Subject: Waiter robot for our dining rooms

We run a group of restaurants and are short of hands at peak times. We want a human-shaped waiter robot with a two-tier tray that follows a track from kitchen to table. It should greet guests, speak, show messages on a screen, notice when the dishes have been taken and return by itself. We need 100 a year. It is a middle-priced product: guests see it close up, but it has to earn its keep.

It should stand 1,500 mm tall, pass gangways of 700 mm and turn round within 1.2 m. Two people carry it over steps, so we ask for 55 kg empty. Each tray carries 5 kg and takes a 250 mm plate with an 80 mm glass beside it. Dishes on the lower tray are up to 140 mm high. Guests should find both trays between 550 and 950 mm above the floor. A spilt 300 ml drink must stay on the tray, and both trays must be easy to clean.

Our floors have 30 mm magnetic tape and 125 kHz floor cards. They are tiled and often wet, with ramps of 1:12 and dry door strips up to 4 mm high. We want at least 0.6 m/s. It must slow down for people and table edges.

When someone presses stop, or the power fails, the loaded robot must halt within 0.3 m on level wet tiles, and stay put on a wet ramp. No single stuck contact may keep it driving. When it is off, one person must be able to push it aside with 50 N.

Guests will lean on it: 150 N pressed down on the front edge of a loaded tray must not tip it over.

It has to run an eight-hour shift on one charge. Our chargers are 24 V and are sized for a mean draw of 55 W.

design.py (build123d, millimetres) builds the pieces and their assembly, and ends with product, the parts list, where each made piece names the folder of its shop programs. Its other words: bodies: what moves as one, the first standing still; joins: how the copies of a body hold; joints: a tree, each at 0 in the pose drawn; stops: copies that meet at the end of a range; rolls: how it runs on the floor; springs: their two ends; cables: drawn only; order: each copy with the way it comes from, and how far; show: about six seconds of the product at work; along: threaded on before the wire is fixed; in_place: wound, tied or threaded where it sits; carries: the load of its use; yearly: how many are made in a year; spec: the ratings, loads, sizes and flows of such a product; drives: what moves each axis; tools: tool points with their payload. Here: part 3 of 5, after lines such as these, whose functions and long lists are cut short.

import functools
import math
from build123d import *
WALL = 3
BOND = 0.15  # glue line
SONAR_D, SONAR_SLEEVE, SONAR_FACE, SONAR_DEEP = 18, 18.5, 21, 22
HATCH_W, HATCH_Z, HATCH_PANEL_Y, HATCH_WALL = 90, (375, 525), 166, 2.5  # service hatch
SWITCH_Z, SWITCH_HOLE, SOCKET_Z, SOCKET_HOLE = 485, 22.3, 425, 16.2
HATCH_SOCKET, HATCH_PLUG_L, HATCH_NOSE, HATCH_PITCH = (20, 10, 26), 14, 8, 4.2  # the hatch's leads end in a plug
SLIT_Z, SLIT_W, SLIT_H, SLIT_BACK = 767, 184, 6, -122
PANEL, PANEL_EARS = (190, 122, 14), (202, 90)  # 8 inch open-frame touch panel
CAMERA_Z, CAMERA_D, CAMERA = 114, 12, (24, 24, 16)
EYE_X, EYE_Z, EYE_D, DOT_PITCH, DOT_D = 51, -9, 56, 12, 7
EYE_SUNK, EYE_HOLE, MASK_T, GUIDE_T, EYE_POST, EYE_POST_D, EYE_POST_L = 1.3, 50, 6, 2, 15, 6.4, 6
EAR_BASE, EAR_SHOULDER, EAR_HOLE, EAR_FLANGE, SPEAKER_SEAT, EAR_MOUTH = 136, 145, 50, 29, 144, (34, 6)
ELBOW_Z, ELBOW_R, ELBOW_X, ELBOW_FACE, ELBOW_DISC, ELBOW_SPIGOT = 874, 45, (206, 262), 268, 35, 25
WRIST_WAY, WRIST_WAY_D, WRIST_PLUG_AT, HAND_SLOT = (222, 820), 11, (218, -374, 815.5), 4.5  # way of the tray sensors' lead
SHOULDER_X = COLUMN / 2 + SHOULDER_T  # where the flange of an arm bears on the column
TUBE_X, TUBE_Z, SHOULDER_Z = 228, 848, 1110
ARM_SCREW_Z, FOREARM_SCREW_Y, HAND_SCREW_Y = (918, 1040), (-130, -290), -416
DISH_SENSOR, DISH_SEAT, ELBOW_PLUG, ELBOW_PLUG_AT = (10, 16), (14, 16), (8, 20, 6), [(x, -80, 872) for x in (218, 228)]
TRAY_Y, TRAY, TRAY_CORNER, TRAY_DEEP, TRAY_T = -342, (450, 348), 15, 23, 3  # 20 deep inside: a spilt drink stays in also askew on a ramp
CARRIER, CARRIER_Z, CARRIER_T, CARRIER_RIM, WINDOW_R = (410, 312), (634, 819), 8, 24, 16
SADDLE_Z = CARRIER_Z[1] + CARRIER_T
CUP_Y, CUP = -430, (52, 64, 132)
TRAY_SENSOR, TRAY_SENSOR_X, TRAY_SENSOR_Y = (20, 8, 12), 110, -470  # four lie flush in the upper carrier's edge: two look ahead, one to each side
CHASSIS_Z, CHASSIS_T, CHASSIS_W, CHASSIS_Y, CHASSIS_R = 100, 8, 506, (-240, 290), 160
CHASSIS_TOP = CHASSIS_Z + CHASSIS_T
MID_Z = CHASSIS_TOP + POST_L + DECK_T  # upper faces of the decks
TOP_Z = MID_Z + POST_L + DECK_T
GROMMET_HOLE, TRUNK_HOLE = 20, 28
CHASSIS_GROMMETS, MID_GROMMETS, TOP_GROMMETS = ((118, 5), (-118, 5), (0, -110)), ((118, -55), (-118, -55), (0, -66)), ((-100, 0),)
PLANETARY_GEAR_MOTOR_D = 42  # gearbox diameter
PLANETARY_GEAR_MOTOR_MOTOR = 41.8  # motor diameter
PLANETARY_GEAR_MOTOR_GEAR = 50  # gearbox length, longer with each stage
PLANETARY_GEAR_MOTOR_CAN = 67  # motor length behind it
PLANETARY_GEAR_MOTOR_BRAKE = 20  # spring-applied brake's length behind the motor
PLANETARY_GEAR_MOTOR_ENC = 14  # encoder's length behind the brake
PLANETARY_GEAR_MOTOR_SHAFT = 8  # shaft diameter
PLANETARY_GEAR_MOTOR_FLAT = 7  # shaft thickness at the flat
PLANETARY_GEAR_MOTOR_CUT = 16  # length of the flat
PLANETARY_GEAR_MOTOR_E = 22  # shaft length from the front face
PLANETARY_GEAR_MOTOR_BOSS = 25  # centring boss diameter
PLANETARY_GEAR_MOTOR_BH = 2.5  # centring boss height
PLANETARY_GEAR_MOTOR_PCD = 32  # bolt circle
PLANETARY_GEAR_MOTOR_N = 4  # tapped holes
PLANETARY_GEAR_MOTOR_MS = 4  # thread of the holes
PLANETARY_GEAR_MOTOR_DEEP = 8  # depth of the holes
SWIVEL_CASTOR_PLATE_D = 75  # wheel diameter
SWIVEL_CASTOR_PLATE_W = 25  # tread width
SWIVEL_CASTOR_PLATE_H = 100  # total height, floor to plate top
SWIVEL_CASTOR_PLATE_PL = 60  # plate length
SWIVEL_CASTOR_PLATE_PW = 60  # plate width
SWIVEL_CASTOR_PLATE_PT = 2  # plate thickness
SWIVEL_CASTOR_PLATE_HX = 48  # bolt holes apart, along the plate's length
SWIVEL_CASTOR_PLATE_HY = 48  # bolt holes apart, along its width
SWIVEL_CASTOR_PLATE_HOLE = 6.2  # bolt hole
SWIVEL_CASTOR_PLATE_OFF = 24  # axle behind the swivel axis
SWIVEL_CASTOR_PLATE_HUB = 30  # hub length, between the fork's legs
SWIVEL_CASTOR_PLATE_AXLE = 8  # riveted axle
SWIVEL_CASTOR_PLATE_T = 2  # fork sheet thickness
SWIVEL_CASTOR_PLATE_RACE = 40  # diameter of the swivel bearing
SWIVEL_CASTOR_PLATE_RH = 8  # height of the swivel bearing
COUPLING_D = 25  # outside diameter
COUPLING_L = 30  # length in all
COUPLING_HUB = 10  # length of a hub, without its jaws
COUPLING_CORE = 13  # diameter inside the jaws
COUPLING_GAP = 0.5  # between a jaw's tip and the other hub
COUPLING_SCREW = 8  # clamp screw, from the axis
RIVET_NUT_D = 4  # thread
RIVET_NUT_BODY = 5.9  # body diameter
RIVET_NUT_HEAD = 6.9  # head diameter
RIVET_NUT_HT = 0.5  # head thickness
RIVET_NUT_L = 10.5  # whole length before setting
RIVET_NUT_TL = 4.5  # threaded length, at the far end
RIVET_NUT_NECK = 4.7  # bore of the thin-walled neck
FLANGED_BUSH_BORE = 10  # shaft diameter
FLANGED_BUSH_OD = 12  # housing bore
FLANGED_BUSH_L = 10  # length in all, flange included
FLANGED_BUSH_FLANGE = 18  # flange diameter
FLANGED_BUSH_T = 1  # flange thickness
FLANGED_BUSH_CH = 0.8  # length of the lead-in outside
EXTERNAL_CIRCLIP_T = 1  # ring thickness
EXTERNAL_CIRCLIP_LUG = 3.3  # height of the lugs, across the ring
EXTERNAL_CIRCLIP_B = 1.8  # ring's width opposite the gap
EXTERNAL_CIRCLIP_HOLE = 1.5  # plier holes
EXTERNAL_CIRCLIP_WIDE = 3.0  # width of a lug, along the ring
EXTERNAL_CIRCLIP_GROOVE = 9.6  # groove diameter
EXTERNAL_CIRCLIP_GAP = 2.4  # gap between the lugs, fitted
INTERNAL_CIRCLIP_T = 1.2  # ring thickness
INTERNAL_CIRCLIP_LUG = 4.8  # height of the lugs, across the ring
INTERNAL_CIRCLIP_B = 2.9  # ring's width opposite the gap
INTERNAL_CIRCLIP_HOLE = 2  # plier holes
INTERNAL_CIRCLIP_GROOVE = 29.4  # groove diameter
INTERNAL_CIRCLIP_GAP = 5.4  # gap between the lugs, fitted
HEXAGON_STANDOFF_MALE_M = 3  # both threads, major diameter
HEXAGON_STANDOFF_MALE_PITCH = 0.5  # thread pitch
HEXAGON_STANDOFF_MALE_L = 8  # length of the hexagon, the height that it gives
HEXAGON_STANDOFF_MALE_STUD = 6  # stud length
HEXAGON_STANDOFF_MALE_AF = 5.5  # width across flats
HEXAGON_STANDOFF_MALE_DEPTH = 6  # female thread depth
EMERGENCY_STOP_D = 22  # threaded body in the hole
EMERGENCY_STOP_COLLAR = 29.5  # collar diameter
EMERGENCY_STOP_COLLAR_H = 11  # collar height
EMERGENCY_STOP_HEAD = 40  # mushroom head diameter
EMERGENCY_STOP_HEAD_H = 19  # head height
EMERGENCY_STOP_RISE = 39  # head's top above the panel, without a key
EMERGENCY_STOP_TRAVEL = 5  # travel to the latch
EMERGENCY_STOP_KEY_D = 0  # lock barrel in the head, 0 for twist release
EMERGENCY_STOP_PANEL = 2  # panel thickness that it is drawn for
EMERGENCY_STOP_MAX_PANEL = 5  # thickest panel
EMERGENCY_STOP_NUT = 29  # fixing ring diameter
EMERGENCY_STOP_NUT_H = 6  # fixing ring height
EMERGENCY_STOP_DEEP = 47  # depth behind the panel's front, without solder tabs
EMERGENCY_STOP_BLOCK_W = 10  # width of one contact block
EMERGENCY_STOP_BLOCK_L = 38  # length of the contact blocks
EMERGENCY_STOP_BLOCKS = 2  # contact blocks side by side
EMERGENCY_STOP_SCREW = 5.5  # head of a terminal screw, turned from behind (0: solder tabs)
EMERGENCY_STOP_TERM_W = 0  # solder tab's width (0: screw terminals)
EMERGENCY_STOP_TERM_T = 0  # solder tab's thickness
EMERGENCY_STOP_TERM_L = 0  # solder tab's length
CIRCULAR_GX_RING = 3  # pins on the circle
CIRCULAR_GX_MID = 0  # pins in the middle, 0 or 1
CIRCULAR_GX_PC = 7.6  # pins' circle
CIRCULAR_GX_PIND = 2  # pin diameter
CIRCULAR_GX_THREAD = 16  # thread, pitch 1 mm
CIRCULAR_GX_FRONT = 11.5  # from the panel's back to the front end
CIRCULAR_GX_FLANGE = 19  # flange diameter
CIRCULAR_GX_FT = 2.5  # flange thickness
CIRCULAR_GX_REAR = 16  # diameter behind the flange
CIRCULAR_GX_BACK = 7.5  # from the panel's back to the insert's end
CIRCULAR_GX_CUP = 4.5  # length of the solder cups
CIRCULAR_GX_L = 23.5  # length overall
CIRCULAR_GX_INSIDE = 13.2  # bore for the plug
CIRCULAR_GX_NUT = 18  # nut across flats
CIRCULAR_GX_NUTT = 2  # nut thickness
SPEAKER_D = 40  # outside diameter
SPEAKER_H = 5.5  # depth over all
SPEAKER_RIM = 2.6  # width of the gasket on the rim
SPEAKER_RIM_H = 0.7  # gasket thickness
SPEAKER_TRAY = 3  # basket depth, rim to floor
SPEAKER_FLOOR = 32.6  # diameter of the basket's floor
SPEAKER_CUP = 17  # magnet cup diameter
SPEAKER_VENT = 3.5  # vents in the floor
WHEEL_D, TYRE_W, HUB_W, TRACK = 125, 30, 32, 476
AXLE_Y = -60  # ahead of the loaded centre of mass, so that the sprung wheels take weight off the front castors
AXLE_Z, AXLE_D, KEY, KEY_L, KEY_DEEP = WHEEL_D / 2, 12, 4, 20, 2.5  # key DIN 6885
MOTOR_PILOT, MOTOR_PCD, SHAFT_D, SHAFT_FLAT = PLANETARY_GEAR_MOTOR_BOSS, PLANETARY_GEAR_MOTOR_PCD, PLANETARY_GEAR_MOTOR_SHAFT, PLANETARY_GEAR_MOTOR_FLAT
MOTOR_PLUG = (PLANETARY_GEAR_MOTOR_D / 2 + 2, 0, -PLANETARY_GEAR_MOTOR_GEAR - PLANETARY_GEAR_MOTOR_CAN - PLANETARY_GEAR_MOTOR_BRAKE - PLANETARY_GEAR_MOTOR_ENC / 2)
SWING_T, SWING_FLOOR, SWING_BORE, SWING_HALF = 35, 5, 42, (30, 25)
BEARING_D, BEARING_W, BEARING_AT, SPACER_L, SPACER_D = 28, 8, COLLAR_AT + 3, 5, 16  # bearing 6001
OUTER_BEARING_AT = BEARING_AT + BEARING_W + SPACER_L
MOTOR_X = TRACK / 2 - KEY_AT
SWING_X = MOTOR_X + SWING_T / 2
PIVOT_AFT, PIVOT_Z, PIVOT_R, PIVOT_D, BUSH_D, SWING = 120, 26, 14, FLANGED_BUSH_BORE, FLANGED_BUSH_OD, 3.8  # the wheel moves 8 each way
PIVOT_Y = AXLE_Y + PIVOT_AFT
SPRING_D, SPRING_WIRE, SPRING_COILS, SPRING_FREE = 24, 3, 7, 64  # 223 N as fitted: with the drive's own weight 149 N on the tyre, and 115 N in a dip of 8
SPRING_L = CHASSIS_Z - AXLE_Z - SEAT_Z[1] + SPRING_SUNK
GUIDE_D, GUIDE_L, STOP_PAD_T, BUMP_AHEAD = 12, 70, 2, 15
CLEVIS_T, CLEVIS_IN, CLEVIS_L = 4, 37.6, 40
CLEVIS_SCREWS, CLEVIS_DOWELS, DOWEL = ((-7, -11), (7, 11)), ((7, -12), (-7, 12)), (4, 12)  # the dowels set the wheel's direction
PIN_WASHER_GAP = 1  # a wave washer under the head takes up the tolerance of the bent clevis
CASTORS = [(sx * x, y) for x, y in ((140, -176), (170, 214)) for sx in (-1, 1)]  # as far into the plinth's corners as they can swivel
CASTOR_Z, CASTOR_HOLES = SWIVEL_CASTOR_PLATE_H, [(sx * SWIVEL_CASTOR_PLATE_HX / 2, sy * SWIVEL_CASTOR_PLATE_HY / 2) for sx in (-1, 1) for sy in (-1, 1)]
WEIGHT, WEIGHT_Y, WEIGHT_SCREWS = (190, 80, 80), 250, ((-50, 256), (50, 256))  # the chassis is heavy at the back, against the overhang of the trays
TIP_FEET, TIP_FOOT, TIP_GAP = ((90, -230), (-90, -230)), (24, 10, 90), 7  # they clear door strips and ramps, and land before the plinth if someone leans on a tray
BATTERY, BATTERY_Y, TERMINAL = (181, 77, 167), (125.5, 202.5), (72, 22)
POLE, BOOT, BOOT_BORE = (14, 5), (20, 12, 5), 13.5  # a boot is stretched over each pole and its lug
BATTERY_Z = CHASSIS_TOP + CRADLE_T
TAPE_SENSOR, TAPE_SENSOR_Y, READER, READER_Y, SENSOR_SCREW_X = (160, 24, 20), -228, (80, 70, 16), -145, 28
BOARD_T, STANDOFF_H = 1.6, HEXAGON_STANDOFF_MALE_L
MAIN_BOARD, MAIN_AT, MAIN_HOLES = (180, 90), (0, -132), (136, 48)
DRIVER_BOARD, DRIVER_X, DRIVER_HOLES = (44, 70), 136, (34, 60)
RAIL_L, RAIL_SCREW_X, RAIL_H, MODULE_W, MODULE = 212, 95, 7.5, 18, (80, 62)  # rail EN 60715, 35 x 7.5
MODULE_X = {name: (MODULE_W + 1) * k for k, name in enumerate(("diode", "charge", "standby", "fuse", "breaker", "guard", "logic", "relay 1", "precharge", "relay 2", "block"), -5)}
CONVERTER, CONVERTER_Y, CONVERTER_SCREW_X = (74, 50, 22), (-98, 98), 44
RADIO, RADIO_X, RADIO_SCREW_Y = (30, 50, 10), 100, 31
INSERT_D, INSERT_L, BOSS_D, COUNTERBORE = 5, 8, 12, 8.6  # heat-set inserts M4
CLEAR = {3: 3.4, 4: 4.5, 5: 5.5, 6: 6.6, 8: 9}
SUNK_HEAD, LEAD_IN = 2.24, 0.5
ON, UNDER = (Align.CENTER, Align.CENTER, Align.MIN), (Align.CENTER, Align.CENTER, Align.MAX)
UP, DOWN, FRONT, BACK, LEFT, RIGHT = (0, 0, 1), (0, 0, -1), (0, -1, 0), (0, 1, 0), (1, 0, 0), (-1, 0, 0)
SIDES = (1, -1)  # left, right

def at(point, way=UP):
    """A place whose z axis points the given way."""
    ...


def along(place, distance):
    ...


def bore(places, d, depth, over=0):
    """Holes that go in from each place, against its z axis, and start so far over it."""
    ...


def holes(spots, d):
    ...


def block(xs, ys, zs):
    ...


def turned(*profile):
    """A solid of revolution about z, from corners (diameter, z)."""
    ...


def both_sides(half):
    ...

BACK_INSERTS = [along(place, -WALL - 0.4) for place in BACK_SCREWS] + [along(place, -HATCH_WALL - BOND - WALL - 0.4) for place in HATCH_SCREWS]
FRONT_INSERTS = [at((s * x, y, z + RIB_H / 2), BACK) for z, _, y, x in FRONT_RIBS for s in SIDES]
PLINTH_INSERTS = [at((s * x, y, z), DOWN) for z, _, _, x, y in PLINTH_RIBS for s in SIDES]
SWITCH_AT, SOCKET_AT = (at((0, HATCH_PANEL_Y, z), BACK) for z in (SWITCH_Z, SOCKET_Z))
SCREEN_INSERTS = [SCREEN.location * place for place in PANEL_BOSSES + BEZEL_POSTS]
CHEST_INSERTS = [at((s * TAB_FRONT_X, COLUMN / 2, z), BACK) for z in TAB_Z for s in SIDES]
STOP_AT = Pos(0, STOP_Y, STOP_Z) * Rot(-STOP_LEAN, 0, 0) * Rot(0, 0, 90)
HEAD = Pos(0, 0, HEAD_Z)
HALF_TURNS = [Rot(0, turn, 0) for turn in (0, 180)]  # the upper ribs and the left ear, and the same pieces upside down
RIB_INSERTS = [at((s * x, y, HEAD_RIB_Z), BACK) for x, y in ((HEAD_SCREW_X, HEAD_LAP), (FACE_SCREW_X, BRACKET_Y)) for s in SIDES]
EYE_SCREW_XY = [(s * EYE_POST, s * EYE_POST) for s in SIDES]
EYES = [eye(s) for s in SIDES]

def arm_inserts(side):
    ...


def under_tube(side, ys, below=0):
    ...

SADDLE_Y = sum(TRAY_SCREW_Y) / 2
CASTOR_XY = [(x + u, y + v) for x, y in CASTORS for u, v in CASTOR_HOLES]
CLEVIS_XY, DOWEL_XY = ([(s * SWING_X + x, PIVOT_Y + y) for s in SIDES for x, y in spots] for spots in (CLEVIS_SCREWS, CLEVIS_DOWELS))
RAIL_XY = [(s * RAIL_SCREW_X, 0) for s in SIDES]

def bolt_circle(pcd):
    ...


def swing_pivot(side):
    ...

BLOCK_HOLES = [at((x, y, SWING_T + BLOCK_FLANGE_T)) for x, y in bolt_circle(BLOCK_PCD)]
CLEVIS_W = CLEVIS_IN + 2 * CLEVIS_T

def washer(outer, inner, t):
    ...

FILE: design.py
def make_spring():
    return washer(SPRING_D, SPRING_D - 2 * SPRING_WIRE, SPRING_L)


def make_stop_pad():
    return washer(SPRING_D, GUIDE_D, STOP_PAD_T)


# ================================================================ circuit boards
def board(size, pitch):
    with BuildPart() as laminate:
        with BuildSketch():
            RectangleRounded(*size, 3)
            with GridLocations(*pitch, 2, 2):
                Circle(1.6, mode=Mode.SUBTRACT)
        extrude(amount=BOARD_T)
    return laminate.part


def make_main_board():
    return board(MAIN_BOARD, MAIN_HOLES)


def make_driver_board():
    return board(DRIVER_BOARD, DRIVER_HOLES)


def make_eye_board():
    with BuildPart() as laminate:
        with BuildSketch():
            Circle(EYE_D / 2)
            holes(EYE_SCREW_XY, 3.2)
        extrude(amount=BOARD_T)
    return laminate.part


# ================================================================ bought units, by their data sheets
def make_planetary_gear_motor_gearbox():
    with BuildPart() as box:
        with Locations((0, 0, -PLANETARY_GEAR_MOTOR_GEAR / 2)):
            Cylinder(PLANETARY_GEAR_MOTOR_D / 2, PLANETARY_GEAR_MOTOR_GEAR)
        chamfer(box.edges(), 0.4)
        with BuildSketch(Plane.XY.offset(-PLANETARY_GEAR_MOTOR_DEEP - 1), Plane.XY.offset(2 - PLANETARY_GEAR_MOTOR_GEAR)):
            Circle(PLANETARY_GEAR_MOTOR_D / 2)
            Circle(PLANETARY_GEAR_MOTOR_D / 2 - 0.4, mode=Mode.SUBTRACT)
        extrude(amount=0.5, mode=Mode.SUBTRACT)  # joints of front cover, ring gear and motor flange
        with Locations((0, 0, PLANETARY_GEAR_MOTOR_BH / 2)):
            Cylinder(PLANETARY_GEAR_MOTOR_BOSS / 2, PLANETARY_GEAR_MOTOR_BH)
        with PolarLocations(PLANETARY_GEAR_MOTOR_PCD / 2, PLANETARY_GEAR_MOTOR_N, 45):
            Cylinder(PLANETARY_GEAR_MOTOR_MS / 2, 2 * PLANETARY_GEAR_MOTOR_DEEP, mode=Mode.SUBTRACT)
        Cylinder(PLANETARY_GEAR_MOTOR_SHAFT / 2 + 0.1, 2 * PLANETARY_GEAR_MOTOR_DEEP, mode=Mode.SUBTRACT)
    return box.part


def make_planetary_gear_motor_motor():
    end = -PLANETARY_GEAR_MOTOR_GEAR - PLANETARY_GEAR_MOTOR_CAN
    with BuildPart() as motor:
        with Locations((0, 0, end + PLANETARY_GEAR_MOTOR_CAN / 2)):
            Cylinder(PLANETARY_GEAR_MOTOR_MOTOR / 2, PLANETARY_GEAR_MOTOR_CAN)
        fillet(motor.edges().group_by(Axis.Z)[0], PLANETARY_GEAR_MOTOR_MOTOR * 0.03)
        with Locations((0, 0, end + PLANETARY_GEAR_MOTOR_CAN * 0.45)):
            Cylinder(PLANETARY_GEAR_MOTOR_MOTOR / 2 + 0.08, PLANETARY_GEAR_MOTOR_CAN * 0.6)  # flux ring rolled round the can
        with Locations((0, 0, end)):
            Cylinder(PLANETARY_GEAR_MOTOR_MOTOR * 0.47, PLANETARY_GEAR_MOTOR_BRAKE, align=UNDER)  # brake
            Cylinder(PLANETARY_GEAR_MOTOR_MOTOR * 0.45, PLANETARY_GEAR_MOTOR_BRAKE + PLANETARY_GEAR_MOTOR_ENC, align=UNDER)  # encoder under its cap
        with Locations(MOTOR_PLUG):
            Box(8, 18, 10, align=(Align.MAX, Align.CENTER, Align.CENTER))  # plugs of motor, encoder and brake
    return motor.part


def make_planetary_gear_motor_shaft():
    with BuildPart() as shaft:
        with Locations((0, 0, (PLANETARY_GEAR_MOTOR_E - PLANETARY_GEAR_MOTOR_DEEP) / 2)):
            Cylinder(PLANETARY_GEAR_MOTOR_SHAFT / 2, PLANETARY_GEAR_MOTOR_E + PLANETARY_GEAR_MOTOR_DEEP)
        chamfer(shaft.edges().group_by(Axis.Z)[-1], 0.4)
        with Locations((PLANETARY_GEAR_MOTOR_FLAT, 0, PLANETARY_GEAR_MOTOR_E - PLANETARY_GEAR_MOTOR_CUT / 2)):
            Box(PLANETARY_GEAR_MOTOR_SHAFT, PLANETARY_GEAR_MOTOR_SHAFT, PLANETARY_GEAR_MOTOR_CUT, mode=Mode.SUBTRACT)  # the flat
    return shaft.part


def jaws(count):
    with BuildSketch() as sectors:
        with PolarLocations(0, count, start_angle=45):
            Polygon((0, 0), (COUPLING_D, -COUPLING_D / 2), (COUPLING_D, COUPLING_D / 2), align=None)
        Circle(COUPLING_D / 2, mode=Mode.INTERSECT)
        Circle(COUPLING_CORE / 2, mode=Mode.SUBTRACT)
    return sectors.sketch

def make_coupling_hub():
    """Its bore has a flat, and a screw across the slit clamps it."""
    screw = at((3, COUPLING_SCREW, COUPLING_HUB / 2), LEFT)
    with BuildSketch() as shaft:
        Circle(SHAFT_D / 2)
        with Locations((SHAFT_FLAT, 0)):
            Rectangle(SHAFT_D, SHAFT_D, mode=Mode.SUBTRACT)
    with BuildPart() as hub:
        Cylinder(COUPLING_D / 2, COUPLING_HUB, align=ON)
        extrude(Pos(0, 0, COUPLING_HUB) * jaws(2), amount=COUPLING_L - 2 * COUPLING_HUB - COUPLING_GAP)
        extrude(shaft.sketch, amount=COUPLING_HUB, mode=Mode.SUBTRACT)
        add(block((-0.5, 0.5), (0, COUPLING_D), (0, COUPLING_HUB)), mode=Mode.SUBTRACT)
        bore([screw], 6, 0, COUPLING_D)
        add(screw * turned((0, 3), (5.5, 3), (5.5, 0), (3, 0), (3, -10), (0, -10)))
        add(screw * hexagon(2.5, 1, 3), mode=Mode.SUBTRACT)
    return hub.part


def make_coupling_spider():
    with BuildPart() as spider:
        Cylinder(COUPLING_D / 2 - COUPLING_GAP, COUPLING_L - 2 * COUPLING_HUB, align=ON)
        Hole(SHAFT_D / 2 + COUPLING_GAP)
        extrude(jaws(4), amount=COUPLING_L, mode=Mode.SUBTRACT)
    return spider.part


def make_swivel_castor_plate_plate():
    with BuildPart() as plate:
        with Locations((0, 0, -SWIVEL_CASTOR_PLATE_PT / 2)):
            Box(SWIVEL_CASTOR_PLATE_PL, SWIVEL_CASTOR_PLATE_PW, SWIVEL_CASTOR_PLATE_PT)
        fillet(plate.edges().filter_by(Axis.Z), 2.5 * SWIVEL_CASTOR_PLATE_PT)
        with GridLocations(SWIVEL_CASTOR_PLATE_HX, SWIVEL_CASTOR_PLATE_HY, 2, 2):
            Hole(SWIVEL_CASTOR_PLATE_HOLE / 2)
        with Locations((0, 0, -SWIVEL_CASTOR_PLATE_PT)):  # upper ball race
            Cone(0.36 * SWIVEL_CASTOR_PLATE_RACE, 0.46 * SWIVEL_CASTOR_PLATE_RACE, 0.45 * SWIVEL_CASTOR_PLATE_RH, rotation=(180, 0, 0), align=(Align.CENTER, Align.CENTER, Align.MIN))
        floor = SWIVEL_CASTOR_PLATE_PT + SWIVEL_CASTOR_PLATE_RH + SWIVEL_CASTOR_PLATE_T
        with Locations((0, 0, -floor / 2 - 0.2)):  # king pin, riveted under the fork
            Cylinder(SWIVEL_CASTOR_PLATE_AXLE / 2 + 1, floor + 0.4 - SWIVEL_CASTOR_PLATE_PT)
        with Locations((0, 0, -floor - 0.2)):
            Cone(0.8 * SWIVEL_CASTOR_PLATE_AXLE + 1, 0.6 * SWIVEL_CASTOR_PLATE_AXLE, 0.3 * SWIVEL_CASTOR_PLATE_AXLE, rotation=(180, 0, 0), align=(Align.CENTER, Align.CENTER, Align.MIN))
        Cylinder(0.8 * SWIVEL_CASTOR_PLATE_AXLE, SWIVEL_CASTOR_PLATE_PT, mode=Mode.SUBTRACT)  # the pin's head lies sunk in the plate
    return plate.part


def make_swivel_castor_plate_fork():
    top, axle = -SWIVEL_CASTOR_PLATE_PT - SWIVEL_CASTOR_PLATE_RH, SWIVEL_CASTOR_PLATE_D / 2 - SWIVEL_CASTOR_PLATE_H
    with BuildPart() as fork:
        with BuildSketch(Plane.YZ):  # bent sheet: a crown and two legs
            with Locations((0, top - SWIVEL_CASTOR_PLATE_H)):
                RectangleRounded(SWIVEL_CASTOR_PLATE_HUB + 2 * SWIVEL_CASTOR_PLATE_T, 2 * SWIVEL_CASTOR_PLATE_H, 2.5 * SWIVEL_CASTOR_PLATE_T)
                RectangleRounded(SWIVEL_CASTOR_PLATE_HUB, 2 * SWIVEL_CASTOR_PLATE_H - 2 * SWIVEL_CASTOR_PLATE_T, 1.5 * SWIVEL_CASTOR_PLATE_T, mode=Mode.SUBTRACT)
        extrude(amount=2 * SWIVEL_CASTOR_PLATE_D, both=True)
        with BuildSketch(Plane.XZ):  # outline from the side
            with Locations((-SWIVEL_CASTOR_PLATE_OFF, axle)):
                Circle(1.3 * SWIVEL_CASTOR_PLATE_AXLE)
            with Locations((0, top - SWIVEL_CASTOR_PLATE_RH / 2)):
                Rectangle(SWIVEL_CASTOR_PLATE_RACE, SWIVEL_CASTOR_PLATE_RH)
            make_hull()
        extrude(amount=SWIVEL_CASTOR_PLATE_D, both=True, mode=Mode.INTERSECT)
        with Locations((0, 0, top)):  # lower ball race
            Cone(SWIVEL_CASTOR_PLATE_RACE / 2, 0.46 * SWIVEL_CASTOR_PLATE_RACE, 0.5 * SWIVEL_CASTOR_PLATE_RH, align=(Align.CENTER, Align.CENTER, Align.MIN))
        with Locations((0, 0, top)):
            Cylinder(SWIVEL_CASTOR_PLATE_AXLE / 2 + 1.1, 3 * SWIVEL_CASTOR_PLATE_RH, mode=Mode.SUBTRACT)
        with Locations(Location((-SWIVEL_CASTOR_PLATE_OFF, 0, axle), (90, 0, 0))):
            Cylinder(SWIVEL_CASTOR_PLATE_AXLE / 2, SWIVEL_CASTOR_PLATE_HUB + 2 * SWIVEL_CASTOR_PLATE_T)
        for side in (-1, 1):  # heads of the rivet
            with BuildSketch(Plane((-SWIVEL_CASTOR_PLATE_OFF, side * (SWIVEL_CASTOR_PLATE_HUB / 2 + SWIVEL_CASTOR_PLATE_T), axle), (1, 0, 0), (0, side, 0))):
                Circle(0.8 * SWIVEL_CASTOR_PLATE_AXLE)
            extrude(amount=0.15 * SWIVEL_CASTOR_PLATE_AXLE)
    return fork.part


def make_swivel_castor_plate_wheel():
    with BuildPart() as wheel:
        with Locations(Location((-SWIVEL_CASTOR_PLATE_OFF, 0, SWIVEL_CASTOR_PLATE_D / 2 - SWIVEL_CASTOR_PLATE_H), (90, 0, 0))):
            Cylinder(SWIVEL_CASTOR_PLATE_D / 2, SWIVEL_CASTOR_PLATE_W)
        fillet(wheel.edges().filter_by(GeomType.CIRCLE), 0.16 * SWIVEL_CASTOR_PLATE_W)
        for side in (-1, 1):
            with Locations(Location((-SWIVEL_CASTOR_PLATE_OFF, side * SWIVEL_CASTOR_PLATE_W / 2, SWIVEL_CASTOR_PLATE_D / 2 - SWIVEL_CASTOR_PLATE_H), (90, 0, 0))):
                Cylinder(0.38 * SWIVEL_CASTOR_PLATE_D, 0.06 * SWIVEL_CASTOR_PLATE_W, mode=Mode.SUBTRACT)  # the rim lies in from the tread
                Cylinder(0.33 * SWIVEL_CASTOR_PLATE_D, 0.6 * SWIVEL_CASTOR_PLATE_W, mode=Mode.SUBTRACT)
        with Locations(Location((-SWIVEL_CASTOR_PLATE_OFF, 0, SWIVEL_CASTOR_PLATE_D / 2 - SWIVEL_CASTOR_PLATE_H), (90, 0, 0))):
            Cylinder(0.9 * SWIVEL_CASTOR_PLATE_AXLE + 2, SWIVEL_CASTOR_PLATE_HUB - 0.4)
            Cylinder(SWIVEL_CASTOR_PLATE_AXLE / 2 + 0.1, 2 * SWIVEL_CASTOR_PLATE_HUB, mode=Mode.SUBTRACT)
    return wheel.part


def make_rivet_nut_nut():
    with BuildPart() as nut:
        Cylinder(RIVET_NUT_HEAD / 2, RIVET_NUT_HT, align=(Align.CENTER, Align.CENTER, Align.MIN))
        Cylinder(RIVET_NUT_BODY / 2, RIVET_NUT_L - RIVET_NUT_HT, align=(Align.CENTER, Align.CENTER, Align.MAX))
        chamfer(nut.faces().sort_by(Axis.Z)[0].edges(), 0.4)
        with Locations((0, 0, (RIVET_NUT_HT - RIVET_NUT_L) / 2 - 0.3)):
            with PolarLocations(RIVET_NUT_BODY / 2, 24):  # straight knurl
                Box(0.3, 0.06 * RIVET_NUT_BODY, RIVET_NUT_L - RIVET_NUT_HT - 0.6, mode=Mode.SUBTRACT)
        Cylinder(RIVET_NUT_D / 2, 3 * RIVET_NUT_L, mode=Mode.SUBTRACT)
        with Locations((0, 0, RIVET_NUT_HT - RIVET_NUT_L + RIVET_NUT_TL)):  # the neck that folds
            Cylinder(RIVET_NUT_NECK / 2, RIVET_NUT_L, align=(Align.CENTER, Align.CENTER, Align.MIN), mode=Mode.SUBTRACT)
    return nut.part


def make_flanged_bush_bush():
    with BuildPart() as bush:
        with Locations((0, 0, FLANGED_BUSH_T - FLANGED_BUSH_L)):
            Cylinder(FLANGED_BUSH_OD / 2, FLANGED_BUSH_L, align=(Align.CENTER, Align.CENTER, Align.MIN))
        chamfer(bush.edges().filter_by(GeomType.CIRCLE).sort_by(Axis.Z)[0], FLANGED_BUSH_CH, FLANGED_BUSH_CH * math.tan(math.radians(30)), reference=bush.faces().filter_by(GeomType.CYLINDER)[0])
        Cylinder(FLANGED_BUSH_FLANGE / 2, FLANGED_BUSH_T, align=(Align.CENTER, Align.CENTER, Align.MIN))
        Cylinder(FLANGED_BUSH_BORE / 2, 3 * FLANGED_BUSH_L, mode=Mode.SUBTRACT)
        rims = bush.edges().filter_by(GeomType.CIRCLE)
        chamfer(rims.group_by(Axis.Z)[-1].sort_by(SortBy.RADIUS)[0], 0.3 * FLANGED_BUSH_T)
        fillet(rims.group_by(Axis.Z)[-1].sort_by(SortBy.RADIUS)[-1], 0.2 * FLANGED_BUSH_T)
    return bush.part


def make_external_circlip_ring():
    inner = EXTERNAL_CIRCLIP_GROOVE / 2  # it sits on the groove's floor
    across = EXTERNAL_CIRCLIP_GAP / 2 + EXTERNAL_CIRCLIP_WIDE / 2  # from the middle to a plier hole
    with BuildPart() as ring:
        with BuildSketch() as flat:
            with Locations((0, 0.2 * EXTERNAL_CIRCLIP_B)):
                Circle(inner + 0.8 * EXTERNAL_CIRCLIP_B)  # off centre: the ring thins towards its lugs
            with Locations((-across, -0.6 * inner), (across, -0.6 * inner)):
                Rectangle(EXTERNAL_CIRCLIP_WIDE, inner + EXTERNAL_CIRCLIP_LUG, align=(Align.CENTER, Align.MAX))
            Circle(inner + EXTERNAL_CIRCLIP_LUG, mode=Mode.INTERSECT)
            Circle(inner, mode=Mode.SUBTRACT)
            Rectangle(EXTERNAL_CIRCLIP_GAP, inner + 2 * EXTERNAL_CIRCLIP_LUG, align=(Align.CENTER, Align.MAX), mode=Mode.SUBTRACT)
            fillet(flat.vertices(), 0.15 * EXTERNAL_CIRCLIP_B)
            down = math.sqrt((inner + EXTERNAL_CIRCLIP_LUG - EXTERNAL_CIRCLIP_HOLE) ** 2 - across**2)
            with Locations((-across, -down), (across, -down)):
                Circle(EXTERNAL_CIRCLIP_HOLE / 2, mode=Mode.SUBTRACT)  # for the pliers
        extrude(amount=EXTERNAL_CIRCLIP_T)
    return ring.part


def make_internal_circlip_ring():
    outer = INTERNAL_CIRCLIP_GROOVE / 2  # it presses on the groove's floor
    reach, across = outer - INTERNAL_CIRCLIP_LUG + INTERNAL_CIRCLIP_HOLE, INTERNAL_CIRCLIP_GAP / 2 + INTERNAL_CIRCLIP_HOLE  # a plier hole from the middle of the ring, and of the gap
    turn = math.asin(across / reach)
    with BuildPart() as ring:
        with BuildSketch() as flat:
            Circle(outer + INTERNAL_CIRCLIP_B)
            with Locations((0, -0.2 * INTERNAL_CIRCLIP_B)):
                Circle(outer - 0.8 * INTERNAL_CIRCLIP_B, mode=Mode.SUBTRACT)  # off centre: the ring thins towards its lugs
            with Locations(Location((0, 0, 0), (0, 0, math.degrees(turn)))):
                with Locations((-INTERNAL_CIRCLIP_GAP / 4, -outer)):
                    Rectangle(2 * INTERNAL_CIRCLIP_HOLE + INTERNAL_CIRCLIP_GAP / 2, 2 * INTERNAL_CIRCLIP_LUG)
            mirror(about=Plane.YZ)
            Circle(outer, mode=Mode.INTERSECT)
            Rectangle(INTERNAL_CIRCLIP_GAP, 2 * outer, align=(Align.CENTER, Align.MAX), mode=Mode.SUBTRACT)
            fillet(flat.vertices(), 0.2 * INTERNAL_CIRCLIP_B)
            with Locations(*[(side * across, -reach * math.cos(turn)) for side in (-1, 1)]):
                Circle(INTERNAL_CIRCLIP_HOLE / 2, mode=Mode.SUBTRACT)  # for the pliers
        extrude(amount=INTERNAL_CIRCLIP_T)
    return ring.part


def make_hexagon_standoff_male_standoff():
    up, down = (Align.CENTER, Align.CENTER, Align.MIN), (Align.CENTER, Align.CENTER, Align.MAX)
    with BuildPart() as standoff:
        Cylinder(0.59 * HEXAGON_STANDOFF_MALE_AF, HEXAGON_STANDOFF_MALE_L, align=up)
        chamfer(standoff.edges().filter_by(GeomType.CIRCLE), 0.08 * HEXAGON_STANDOFF_MALE_AF)  # turned ends, which cut the hexagon's corners
        with BuildSketch():
            RegularPolygon(HEXAGON_STANDOFF_MALE_AF / 2, 6, major_radius=False, rotation=30)
        extrude(amount=HEXAGON_STANDOFF_MALE_L, mode=Mode.INTERSECT)
        with Locations((0, 0, HEXAGON_STANDOFF_MALE_L)):
            Cylinder(HEXAGON_STANDOFF_MALE_M / 2, HEXAGON_STANDOFF_MALE_DEPTH, align=down, mode=Mode.SUBTRACT)  # female thread, at its major diameter
        Cylinder(HEXAGON_STANDOFF_MALE_M / 2 - 0.65 * HEXAGON_STANDOFF_MALE_PITCH, 1.5 * HEXAGON_STANDOFF_MALE_PITCH, align=down)  # undercut
        with Locations((0, 0, -1.5 * HEXAGON_STANDOFF_MALE_PITCH)):
            Cylinder(HEXAGON_STANDOFF_MALE_M / 2, HEXAGON_STANDOFF_MALE_STUD - 1.5 * HEXAGON_STANDOFF_MALE_PITCH, align=down)  # stud
        chamfer(standoff.edges().group_by(Axis.Z)[0], 0.6 * HEXAGON_STANDOFF_MALE_PITCH)
    return standoff.part


def make_emergency_stop_body():
    with BuildPart() as body:
        Cylinder(EMERGENCY_STOP_COLLAR / 2, EMERGENCY_STOP_COLLAR_H, align=(Align.CENTER, Align.CENTER, Align.MIN))
        fillet(body.edges().group_by(Axis.Z)[-1], 1.2)
        Cylinder(EMERGENCY_STOP_D / 2, EMERGENCY_STOP_MAX_PANEL + EMERGENCY_STOP_NUT_H + 2, rotation=(180, 0, 0), align=(Align.CENTER, Align.CENTER, Align.MIN))
        with Locations((0, 0, EMERGENCY_STOP_COLLAR_H)):
            Cylinder(0.41 * EMERGENCY_STOP_D + 0.15, 2 * EMERGENCY_STOP_TRAVEL + 2, mode=Mode.SUBTRACT)  # the head's stem slides here
    return body.part


def make_emergency_stop_head():
    with BuildPart() as head:
        with Locations((0, 0, EMERGENCY_STOP_RISE - EMERGENCY_STOP_HEAD_H / 2)):
            Cylinder(EMERGENCY_STOP_HEAD / 2, EMERGENCY_STOP_HEAD_H)
        fillet(head.edges().group_by(Axis.Z)[-1], 0.5 * EMERGENCY_STOP_HEAD_H)
        fillet(head.edges().group_by(Axis.Z)[0], 1.5)
        with Locations((0, 0, EMERGENCY_STOP_COLLAR_H - 0.8)):
            Cylinder(0.41 * EMERGENCY_STOP_D, EMERGENCY_STOP_RISE - EMERGENCY_STOP_COLLAR_H - 2, align=(Align.CENTER, Align.CENTER, Align.MIN))
        if EMERGENCY_STOP_KEY_D:
            with Locations((0, 0, EMERGENCY_STOP_RISE - 1)):
                Cylinder(EMERGENCY_STOP_KEY_D / 2, 5, align=(Align.CENTER, Align.CENTER, Align.MIN))
            with Locations((0, 0, EMERGENCY_STOP_RISE + 4)):
                Box(2, 0.55 * EMERGENCY_STOP_KEY_D, 6, mode=Mode.SUBTRACT)  # keyway
        else:
            with BuildSketch(Plane.XY.offset(EMERGENCY_STOP_RISE)):  # arrows that show the way to turn
                for a in (0, 120, 240):
                    SlotArc(CenterArc((0, 0), 0.19 * EMERGENCY_STOP_HEAD, a, 60), 0.035 * EMERGENCY_STOP_HEAD)
                    with Locations(Location((0.19 * EMERGENCY_STOP_HEAD * math.cos(math.radians(a)), 0.19 * EMERGENCY_STOP_HEAD * math.sin(math.radians(a)), 0), (0, 0, a + 30))):
                        RegularPolygon(0.07 * EMERGENCY_STOP_HEAD, 3)
            extrude(amount=-0.7, mode=Mode.SUBTRACT)
    return head.part


def make_emergency_stop_nut():
    with BuildPart() as nut:
        with Locations((0, 0, -EMERGENCY_STOP_PANEL - EMERGENCY_STOP_NUT_H / 2)):
            Cylinder(EMERGENCY_STOP_NUT / 2, EMERGENCY_STOP_NUT_H)
            with PolarLocations(EMERGENCY_STOP_NUT / 2, 12):
                Cylinder(0.05 * EMERGENCY_STOP_NUT, EMERGENCY_STOP_NUT_H, mode=Mode.SUBTRACT)
            Cylinder(EMERGENCY_STOP_D / 2, EMERGENCY_STOP_NUT_H, mode=Mode.SUBTRACT)
    return nut.part


def make_emergency_stop_contacts():
    top = -EMERGENCY_STOP_MAX_PANEL - EMERGENCY_STOP_NUT_H - 2
    with BuildPart() as contacts:
        with Locations((0, 0, top - 3)):
            Box(EMERGENCY_STOP_COLLAR, EMERGENCY_STOP_COLLAR, 6)  # coupling on the body's end
        fillet(contacts.edges().filter_by(Axis.Z), 2)
        with Locations((0, 0, (top - 6 - EMERGENCY_STOP_DEEP) / 2)):
            with GridLocations(EMERGENCY_STOP_BLOCK_W, 0, EMERGENCY_STOP_BLOCKS, 1):
                Box(EMERGENCY_STOP_BLOCK_W - 0.3, EMERGENCY_STOP_BLOCK_L, EMERGENCY_STOP_DEEP + top - 6)
        if EMERGENCY_STOP_SCREW:
            with GridLocations(EMERGENCY_STOP_BLOCK_W, EMERGENCY_STOP_BLOCK_L, EMERGENCY_STOP_BLOCKS, 2):
                with Locations((0, 0, 8 - EMERGENCY_STOP_DEEP)):
                    Box(4.5, 12, 4.5, mode=Mode.SUBTRACT)  # the wire goes in at the block's end
            with GridLocations(EMERGENCY_STOP_BLOCK_W, EMERGENCY_STOP_BLOCK_L - 10, EMERGENCY_STOP_BLOCKS, 2):
                with Locations((0, 0, -EMERGENCY_STOP_DEEP)):
                    Cylinder(EMERGENCY_STOP_SCREW / 2 + 0.5, 6, mode=Mode.SUBTRACT)
                with Locations((0, 0, 2.2 - EMERGENCY_STOP_DEEP)):
                    Cylinder(EMERGENCY_STOP_SCREW / 2, 2.4)  # terminal screw, sunk
                with Locations((0, 0, 1 - EMERGENCY_STOP_DEEP)):
                    Box(EMERGENCY_STOP_SCREW, 1, 1.6, mode=Mode.SUBTRACT)
        else:
            with Locations((0, 0, -EMERGENCY_STOP_DEEP - EMERGENCY_STOP_TERM_L / 2)):
                with GridLocations(EMERGENCY_STOP_BLOCK_W, EMERGENCY_STOP_BLOCK_L - 1.6 * EMERGENCY_STOP_TERM_W, EMERGENCY_STOP_BLOCKS, 2):
                    Box(EMERGENCY_STOP_TERM_W, EMERGENCY_STOP_TERM_T, EMERGENCY_STOP_TERM_L)
    return contacts.part


def make_circular_gx_shell():
    with BuildPart() as shell:
        with BuildSketch(Plane.XY.offset(-CIRCULAR_GX_BACK)):
            Circle(CIRCULAR_GX_REAR / 2)
        extrude(amount=CIRCULAR_GX_BACK)
        with BuildSketch(Plane.XY.offset(-CIRCULAR_GX_FT)):
            Circle(CIRCULAR_GX_FLANGE / 2)
        extrude(amount=CIRCULAR_GX_FT)
        with BuildSketch():
            Circle(CIRCULAR_GX_THREAD / 2)
        extrude(amount=CIRCULAR_GX_FRONT)
        chamfer(shell.faces().sort_by(Axis.Z)[-1].edges(), 0.4)
        Cylinder(CIRCULAR_GX_INSIDE / 2, 3 * CIRCULAR_GX_L, mode=Mode.SUBTRACT)
        with Locations((0, CIRCULAR_GX_INSIDE / 2, 0)):  # the slot for the plug's key
            Box(2.2, 1.2, CIRCULAR_GX_FRONT + 1, align=(Align.CENTER, Align.CENTER, Align.MIN), mode=Mode.SUBTRACT)
    return shell.part


def make_circular_gx_insert():
    with BuildPart() as insert:
        with Locations((0, 0, -CIRCULAR_GX_BACK)):
            Cylinder(CIRCULAR_GX_INSIDE / 2 - 0.03, CIRCULAR_GX_BACK + 1, align=(Align.CENTER, Align.CENTER, Align.MIN))
        with PolarLocations(CIRCULAR_GX_PC / 2, CIRCULAR_GX_RING, start_angle=90 + 180 / CIRCULAR_GX_RING):
            Cylinder(CIRCULAR_GX_PIND / 2 + 0.03, 3 * CIRCULAR_GX_L, mode=Mode.SUBTRACT)
        if CIRCULAR_GX_MID:
            Cylinder(CIRCULAR_GX_PIND / 2 + 0.03, 3 * CIRCULAR_GX_L, mode=Mode.SUBTRACT)
    return insert.part


def make_circular_gx_pins():
    with BuildPart() as pins:
        with BuildSketch(Plane.XY.offset(-CIRCULAR_GX_BACK - CIRCULAR_GX_CUP)) as ends:
            with PolarLocations(CIRCULAR_GX_PC / 2, CIRCULAR_GX_RING, start_angle=90 + 180 / CIRCULAR_GX_RING):
                Circle(CIRCULAR_GX_PIND / 2)
            if CIRCULAR_GX_MID:
                Circle(CIRCULAR_GX_PIND / 2)
        extrude(amount=CIRCULAR_GX_L - 2)
        chamfer(pins.faces().group_by(Axis.Z)[-1].edges(), 0.2 * CIRCULAR_GX_PIND)
        with BuildSketch(Plane.XY.offset(-CIRCULAR_GX_BACK - CIRCULAR_GX_CUP)):  # hollow ends for the solder
            with PolarLocations(CIRCULAR_GX_PC / 2, CIRCULAR_GX_RING, start_angle=90 + 180 / CIRCULAR_GX_RING):
                Circle(0.32 * CIRCULAR_GX_PIND)
            if CIRCULAR_GX_MID:
                Circle(0.32 * CIRCULAR_GX_PIND)
        extrude(amount=CIRCULAR_GX_CUP - 0.5, mode=Mode.SUBTRACT)
    return pins.part


def make_circular_gx_nut():
    with BuildPart() as nut:
        with BuildSketch(Plane.XY.offset(2)):
            RegularPolygon(CIRCULAR_GX_NUT / 2, 6, major_radius=False)
            Circle(CIRCULAR_GX_THREAD / 2 + 0.04, mode=Mode.SUBTRACT)
        extrude(amount=CIRCULAR_GX_NUTT)
    return nut.part


def make_speaker_basket():
    a, b, g = SPEAKER_D / 2 - SPEAKER_RIM - 0.8, SPEAKER_FLOOR / 2, -SPEAKER_RIM_H
    with BuildPart() as basket:
        with BuildSketch(Plane.XZ):  # 0.5 mm sheet, pressed to a tray with a flat rim
            with BuildLine():
                Polyline((0, -SPEAKER_TRAY), (b, -SPEAKER_TRAY), (a, g), (SPEAKER_D / 2, g), (SPEAKER_D / 2, g - 0.5), (a + 0.5, g - 0.5), (b + 0.4, -SPEAKER_TRAY - 0.5), (0, -SPEAKER_TRAY - 0.5), close=True)
            make_face()
        revolve(axis=Axis.Z)
        with PolarLocations((SPEAKER_CUP + SPEAKER_FLOOR) / 4, 6):
            Cylinder(SPEAKER_VENT / 2, 100, mode=Mode.SUBTRACT)
        with Locations((0, 0, -SPEAKER_H)):
            Cylinder(SPEAKER_CUP / 2, SPEAKER_H - SPEAKER_TRAY, align=(Align.CENTER, Align.CENTER, Align.MIN))  # the magnet in its cup
        fillet(basket.edges().group_by(Axis.Z)[0], 0.5)
    return basket.part


def make_speaker_cone():
    a, g, c = SPEAKER_D / 2 - SPEAKER_RIM, -SPEAKER_RIM_H, SPEAKER_CUP * 0.36
    roll, low = 0.07 * SPEAKER_D, -SPEAKER_TRAY + 0.6
    with BuildPart() as cone:
        with BuildSketch(Plane.XZ):  # rim, roll, cone and dome: one curve drawn twice, 0.25 mm apart
            with BuildLine():
                for up in (0, 0.25):
                    Line((a - 0.02, g + up), (a - 0.8, g + up))
                    ThreePointArc((a - 0.8, g + up), (a - 0.8 - roll / 2, g + up + 0.1 * roll), (a - 0.8 - roll, g + up))
                    Line((a - 0.8 - roll, g + up), (c, low + up))
                    ThreePointArc((c, low + up), (c / 2, low + up + 0.19 * c), (0, low + up + 0.25 * c))
                Line((a - 0.02, g), (a - 0.02, g + 0.25))
                Line((0, low + 0.25 * c), (0, low + 0.25 * c + 0.25))
            make_face()
        revolve(axis=Axis.Z)
    return cone.part


def make_speaker_gasket():
    with BuildPart() as gasket:
        Cylinder(SPEAKER_D / 2, SPEAKER_RIM_H, align=(Align.CENTER, Align.CENTER, Align.MAX))
        Cylinder(SPEAKER_D / 2 - SPEAKER_RIM, SPEAKER_RIM_H, align=(Align.CENTER, Align.CENTER, Align.MAX), mode=Mode.SUBTRACT)
    return gasket.part


def make_speaker_terminals():
    wide = (SPEAKER_FLOOR - SPEAKER_CUP) / 2 - 0.6
    with BuildPart() as terminals:
        with Locations((0, -(SPEAKER_FLOOR + SPEAKER_CUP) / 4, -SPEAKER_TRAY - 0.5)):
            Box(SPEAKER_CUP * 0.38, wide, 0.6, align=(Align.CENTER, Align.CENTER, Align.MAX))
        with Locations((-SPEAKER_CUP * 0.1, -(SPEAKER_FLOOR + SPEAKER_CUP) / 4, -SPEAKER_TRAY - 1.1), (SPEAKER_CUP * 0.1, -(SPEAKER_FLOOR + SPEAKER_CUP) / 4, -SPEAKER_TRAY - 1.1)):
            Cylinder(min(wide, SPEAKER_CUP * 0.2) * 0.4, 0.2, align=(Align.CENTER, Align.CENTER, Align.MAX))  # solder
    return terminals.part


# ================================================================ bought parts
HEADS = {  # diameter, height and key of the head
    "ISO4762": {4: (7, 4, 3), 5: (8.5, 5, 4), 6: (10, 6, 5), 8: (13, 8, 6)},
    "ISO7380": {4: (7.6, 2.2, 2.5), 5: (9.5, 2.75, 3), 6: (10.5, 3.3, 4), 8: (14, 4.4, 5)},
    "ISO7045": {3: (5.6, 2.4, 0), 4: (8, 3.1, 0)},
    "TAPPING": {2.9: (5.5, 2.4, 0)},
    "ISO10642": {4: (8.96, 0, 2.5)},
    "ROD": {8: (0, 0, 0)},
}


def hexagon(across, z0, z1):
    return Solid.extrude(Face(Wire.make_polygon([Vector(across / math.sqrt(3), 0, z0).rotate(Axis.Z, 60 * k) for k in range(6)])), (0, 0, z1 - z0))


@functools.cache
def make_screw(size):
    kind, thread = size.split()
    m, length = map(float, thread.lstrip("M").split("x"))
    d, high, key = HEADS[kind][m]
    if kind == "ISO10642":
        head = (m, -0.62 * m), (d, 0)
    elif kind == "ISO4762":
        head = (m, 0), (d, 0), (d, 0.9 * high), (0.9 * d, high)
    else:
        head = ((m, 0), (d, 0), (d, 0.3 * high), (0.82 * d, 0.75 * high), (0.55 * d, high)) if d else ((m, 0),)
    with BuildPart() as screw:
        add(turned((0, -length), (0.8 * m, -length), (m, 0.1 * m - length), *head, (0, high)))
        if key:
            add(hexagon(key, high - 0.5 * m, high), mode=Mode.SUBTRACT)
        elif d:
            with Locations((0, 0, high)):
                Box(0.5 * d, 0.12 * d, high, mode=Mode.SUBTRACT)
                Box(0.12 * d, 0.5 * d, high, mode=Mode.SUBTRACT)
    return screw.part


def make_nut(across, m, z0, z1):
    with BuildPart() as nut:
        add(hexagon(across, z0, z1))
        Hole(m / 2)
    return nut.part


def make_insert():
    with BuildPart() as insert:
        Cylinder(INSERT_D / 2, INSERT_L, align=UNDER)
        Hole(2)
    return insert.part


def make_dowel():
    with BuildPart() as dowel:
        Cylinder(DOWEL[0] / 2, DOWEL[1], align=ON)
        chamfer(dowel.edges().filter_by(GeomType.CIRCLE), 0.4)
    return dowel.part


def make_grommet(panel):
    d, t = GROMMET_HOLE - 0.1, panel + 0.1
    with BuildPart() as bushing:
        add(turned((d - 2.4, 1.5), (d + 4, 1.5), (d + 4, 0), (d, 0), (d, -t), (d + 0.9, -t), (d - 0.6, -t - 5), (d - 2.4, -t - 5)))
        with Locations((0, 0, -0.5)):  # slits between the four fingers
            Box(d + 2, 1.5, t + 6, align=UNDER, mode=Mode.SUBTRACT)
            Box(1.5, d + 2, t + 6, align=UNDER, mode=Mode.SUBTRACT)
    return bushing.part


def make_bump_stop():
    return turned((0, 0), (10, 0), (8.4, -3), (0, -3))


def make_spring_guide():
    with BuildPart() as guide:
        add(turned((0, -16), (10, -16), (10, 0), (GUIDE_D, 0), (GUIDE_D, GUIDE_L), (18, GUIDE_L), (18, GUIDE_L + 9), (0, GUIDE_L + 9)))
        add(hexagon(6, GUIDE_L + 4, GUIDE_L + 9), mode=Mode.SUBTRACT)
    return guide.part


def make_key():
    with BuildPart() as key:
        with BuildSketch():
            SlotOverall(KEY_L, KEY)
        extrude(amount=KEY)
    return key.part


WHEEL_RIM = 105


def make_wheel_centre():
    h, w = HUB_W / 2, TYRE_W / 2
    half = (AXLE_D, h), (28, h), (30, 4), (WHEEL_RIM - 12, 4), (WHEEL_RIM - 10, w), (WHEEL_RIM, w)
    with BuildPart() as centre:
        add(turned(*half, *[(d, -z) for d, z in reversed(half)]))
        add(block((0, AXLE_D / 2 + 1.8), (-KEY / 2, KEY / 2), (-h, h)), mode=Mode.SUBTRACT)
    return centre.part


def make_tyre():
    with BuildPart() as tyre:
        Cylinder(WHEEL_D / 2, TYRE_W)
        fillet(tyre.edges().filter_by(GeomType.CIRCLE), 4)
        Hole(WHEEL_RIM / 2)
        with Locations(*[(0, 0, s * TYRE_W / 6) for s in SIDES]):  # grooves that let water out
            add(turned((WHEEL_D - 4, -1), (WHEEL_D + 2, -1), (WHEEL_D + 2, 1), (WHEEL_D - 4, 1)), mode=Mode.SUBTRACT)
    return tyre.part


def make_battery():
    with BuildPart() as battery:
        Box(*BATTERY, align=ON)
        fillet(battery.edges(), 2.5)
        with Locations(*[(s * TERMINAL[0], TERMINAL[1], BATTERY[2]) for s in SIDES]):
            Cylinder(POLE[0] / 2, POLE[1], align=ON)
    return battery.part


def make_terminal_boot():
    d, high, lead = BOOT
    return turned((BOOT_BORE, 0), (d, 0), (d, high - 4), (lead + 3, high), (lead, high), (lead, high - 3), (BOOT_BORE, high - 5))


def make_tip_foot():
    d, high, stud = TIP_FOOT
    with BuildPart() as foot:
        add(turned((0, 0), (d - 6, 0), (d, 3), (d, high / 2), (8, high / 2), (8, high + stud - 0.8), (6.4, high + stud), (0, high + stud)))
        add(hexagon(13, high / 2, high))
    return foot.part


def make_rail():
    half = (17.5, RAIL_H), (12.5, RAIL_H), (12.5, 1), (-12.5, 1), (-12.5, RAIL_H), (-17.5, RAIL_H), (-17.5, RAIL_H - 1), (-13.5, RAIL_H - 1), (-13.5, 0), (13.5, 0), (13.5, RAIL_H - 1), (17.5, RAIL_H - 1)
    with BuildPart() as rail:
        with BuildSketch(Plane.YZ):
            Polygon(*half, align=None)
        extrude(amount=RAIL_L / 2, both=True)
        bore([at((x, y, 1)) for x, y in RAIL_XY], CLEAR[4], 1)
    return rail.part


def make_rail_module(lever):
    """A modular device that clips on the rail, whose top lies on z = 0."""
    half, high = MODULE[0] / 2, MODULE[1]
    side = (17.6, 0), (17.6, -1.05), (16.9, -1.05), (17.6, -4), (half, -4), (half, high - 18), (22, high - 18), (22, high)
    with BuildPart() as module:
        with BuildSketch(Plane.YZ):
            Polygon(*both_sides(side), align=None)
        extrude(amount=MODULE_W / 2, both=True)
        if lever:
            with Locations((0, 6, high)):
                Box(12, 6, 9, align=ON)
    return module.part


def flanged_box(size, screws):
    with BuildPart() as box:
        Box(*size, align=ON)
        chamfer(box.edges().group_by(Axis.Z)[-1], 1.5)
        with BuildSketch():
            SlotCenterPoint((0, 0), screws[0], 14)
            holes(screws, CLEAR[4])
        extrude(amount=2)
    return box.part


def make_converter():
    return flanged_box(CONVERTER, [(s * CONVERTER_SCREW_X, 0) for s in SIDES])


def make_radio():
    return flanged_box(RADIO, [(0, s * RADIO_SCREW_Y) for s in SIDES])


def make_floor_sensor(size):
    with BuildPart() as sensor:
        Box(*size, align=UNDER)
        chamfer(sensor.edges().group_by(Axis.Z)[0], 2)
        bore([at((s * SENSOR_SCREW_X, 0, 0)) for s in SIDES], 4, 8)
    return sensor.part


def make_sonar():
    return turned((0, 1.6), (SONAR_FACE - 5, 1.6), (SONAR_FACE - 4, 2), (SONAR_FACE - 1, 2), (SONAR_FACE, 0.4), (SONAR_SLEEVE, 0.4), (SONAR_SLEEVE, 2 - SONAR_DEEP), (SONAR_D - 3, -SONAR_DEEP), (0, -SONAR_DEEP))


def make_touch_panel():
    with BuildPart() as panel:
        Box(*PANEL, align=UNDER)
        with BuildSketch(Plane.XY.offset(-PANEL[2])):
            with GridLocations(0, PANEL_EARS[1], 1, 2):
                Rectangle(PANEL_EARS[0] + 12, 14)
            with GridLocations(*PANEL_EARS, 2, 2):
                Circle(CLEAR[4] / 2, mode=Mode.SUBTRACT)
        extrude(amount=2)
    return panel.part


def make_camera():
    with BuildPart() as camera:
        with Locations((0, 0, -WALL)):
            Box(*CAMERA, align=UNDER)
            Cylinder(CAMERA_D / 2, WALL + 0.5, align=ON)
    return camera.part


def make_light_bar():
    with BuildPart() as bar:
        Box(SLIT_W - 10, 4, SLIT_H + 2, align=(Align.CENTER, Align.MIN, Align.CENTER))
    return bar.part


def make_dish_sensor():
    d, length = DISH_SENSOR
    return turned((0, 1), (d + 2, 1), (d + 2, 0), (d, 0), (d, LEAD_IN - length), (d - 2 * LEAD_IN, -length), (0, -length))


def make_tray_sensor():
    with BuildPart() as sensor:
        Box(*TRAY_SENSOR, align=UNDER)
        with BuildSketch():
            SlotOverall(10, 4)  # window
        extrude(amount=-0.3, mode=Mode.SUBTRACT)
    return sensor.part


def make_lead_plug(size):
    with BuildPart() as pair:
        Box(*size)
        chamfer(pair.edges().filter_by(Axis.Y).group_by(Axis.Z)[-1], 1)  # keyed
    return pair.part


def hatch_nose(play):
    with BuildPart() as nose:
        Box(HATCH_NOSE, HATCH_SOCKET[1] - 3 + play, HATCH_SOCKET[2] - 3 + play, align=(Align.MIN, Align.CENTER, Align.CENTER))
        chamfer(nose.edges().filter_by(Axis.X).group_by(Axis.Z)[-1], 1.5)  # keyed
    return nose.part


def make_hatch_socket():
    with BuildPart() as socket:
        Box(*HATCH_SOCKET, align=(Align.MIN, Align.CENTER, Align.CENTER))
        add(hatch_nose(0.2), mode=Mode.SUBTRACT)
    return socket.part


def make_hatch_plug():
    with BuildPart() as plug:
        Box(HATCH_PLUG_L, HATCH_SOCKET[1] - 2, HATCH_SOCKET[2], align=(Align.MAX, Align.CENTER, Align.CENTER))
        add(hatch_nose(0))
    return plug.part


def make_push_switch():
    with BuildPart() as switch:
        add(turned((0, 4), (17, 4), (17, 2), (24, 2), (25, 0), (22, 0), (22, -20), (18, -20), (18, -28), (0, -28)))
    return switch.part


def make_cup():
    foot, rim, high = CUP
    return turned((0, 0), (foot, 0), (rim, high - 6), (rim + 7, high - 6), (rim + 7, high - 2), (rim, high), (0, high))

# ================================================================ places
DRIVES = [Plane((s * MOTOR_X, AXLE_Y, AXLE_Z), BACK, (s, 0, 0)).location for s in SIDES]
SHAFTS = [place * Rot(0, 0, -90 * s) for place, s in zip(DRIVES, SIDES)]  # flat and key downward
PINS = [at((s * (SWING_X - CLEVIS_W / 2 - PIN_WASHER_GAP), PIVOT_Y, PIVOT_Z), (s, 0, 0)) for s in SIDES]
BUSHES = [place * at((*swing_pivot(s), z), way) for place, s in zip(DRIVES, SIDES) for z, way in ((0, DOWN), (SWING_T, UP))]
BEARINGS = [along(place, z) for place in DRIVES for z in (BEARING_AT, OUTER_BEARING_AT)]
CASTOR_PLACES = [Pos(x, y, CASTOR_Z) for x, y in CASTORS]
TRAILING = [place * Rot(0, 0, -90) for place in CASTOR_PLACES]
SPEAKERS = [HEAD * place * at((SPEAKER_SEAT, 0, 0), LEFT) for place in HALF_TURNS]
SOCKET_SEAT, STOP_SEAT = along(SOCKET_AT, -HATCH_WALL), along(STOP_AT, EMERGENCY_STOP_PANEL - WALL)
HATCH_PLUG_AT = Pos(0, HATCH_PANEL_Y - HATCH_WALL - BOND - HATCH_SOCKET[1] / 2, (SWITCH_Z + SOCKET_Z) / 2)
WRIST_PLUGS = [Pos(s * WRIST_PLUG_AT[0], *WRIST_PLUG_AT[1:]) for s in SIDES]
CARRIERS = [Pos(0, TRAY_Y, z) for z in CARRIER_Z]
TRAYS = [along(place, CARRIER_T) for place in CARRIERS]
SADDLES = [Pos(s * TUBE_X, SADDLE_Y, SADDLE_Z) for s in SIDES]
SEAMS = [Rot(0, 0, turn) for turn in (0, 180)]
BATTERIES = [Pos(0, y, BATTERY_Z) * Rot(0, 0, turn) for y, turn in zip(BATTERY_Y, (180, 0))]  # terminals away from the strap
BOOTS = [place * Pos(s * TERMINAL[0], TERMINAL[1], BATTERY[2]) for place in BATTERIES for s in SIDES]
ELBOWS = [Plane((s * ELBOW_X[1], 0, ELBOW_Z), FRONT, (s, 0, 0)).location for s in SIDES]
SHOULDERS = [Plane((s * SHOULDER_X, 0, SHOULDER_Z), (0, s, 0), (s, 0, 0)).location for s in SIDES]
RIVET_NUTS = [place for s in SIDES for place in under_tube(s, FOREARM_SCREW_Y)]
GROMMETS = (("Middle deck-1", MID_Z, MID_GROMMETS), ("Top deck-1", TOP_Z, TOP_GROMMETS))
MODULES = {name: Pos(x, 0, MID_Z + RAIL_H) for name, x in MODULE_X.items()}
INSERTS = [*PLINTH_INSERTS, *FRONT_INSERTS, *BACK_INSERTS, *SCREEN_INSERTS, *CHEST_INSERTS, *[HEAD * turn * place for turn in HALF_TURNS for place in RIB_INSERTS], *arm_inserts(1), *arm_inserts(-1)]
INSERT_COUNTS = (
    ("Front plinth rib-1", 2), ("Back plinth rib-1", 2), ("Lower front rib-1", 2), ("Upper front rib-1", 2), ("Lower back rib-1", 2), ("Upper back rib-1", 2), ("Lower back rib-1", 1), ("Upper back rib-1", 1),
    ("Screen bezel-1", 6), ("Lower chest rib-1", 2), ("Upper chest rib-1", 2), ("Face rib-1", 4), ("Face rib-2", 4), ("Left upper arm front-1", 2), ("Right upper arm front-1", 2),
)
INSERT_HOSTS = [name for name, count in INSERT_COUNTS for _ in range(count)]
EYE_PLACES = [HEAD * place for place in EYES]
EYE_BOARDS = [along(place, -MASK_T - EYE_POST_L - BOARD_T) for place in EYE_PLACES]
SCREWS = {  # those that go into metal are set with thread locker
    "Castor screw": ("ISO7380 M6x10", [at((x, y, CASTOR_Z - SWIVEL_CASTOR_PLATE_PT), DOWN) for x, y in CASTOR_XY]),
    "Counterweight screw": ("ISO4762 M8x25", [at((x, y, CHASSIS_TOP)) for x, y in WEIGHT_SCREWS]),
    "Clevis screw": ("ISO4762 M5x12", [at((x, y, CHASSIS_Z - CLEVIS_T), DOWN) for x, y in CLEVIS_XY]),
    "Motor screw": ("ISO4762 M4x12", [place * Pos(x, y, SWING_FLOOR) for place in DRIVES for x, y in bolt_circle(MOTOR_PCD)]),
    "Block screw": ("ISO4762 M4x12", [place * hole for place in DRIVES for hole in BLOCK_HOLES]),
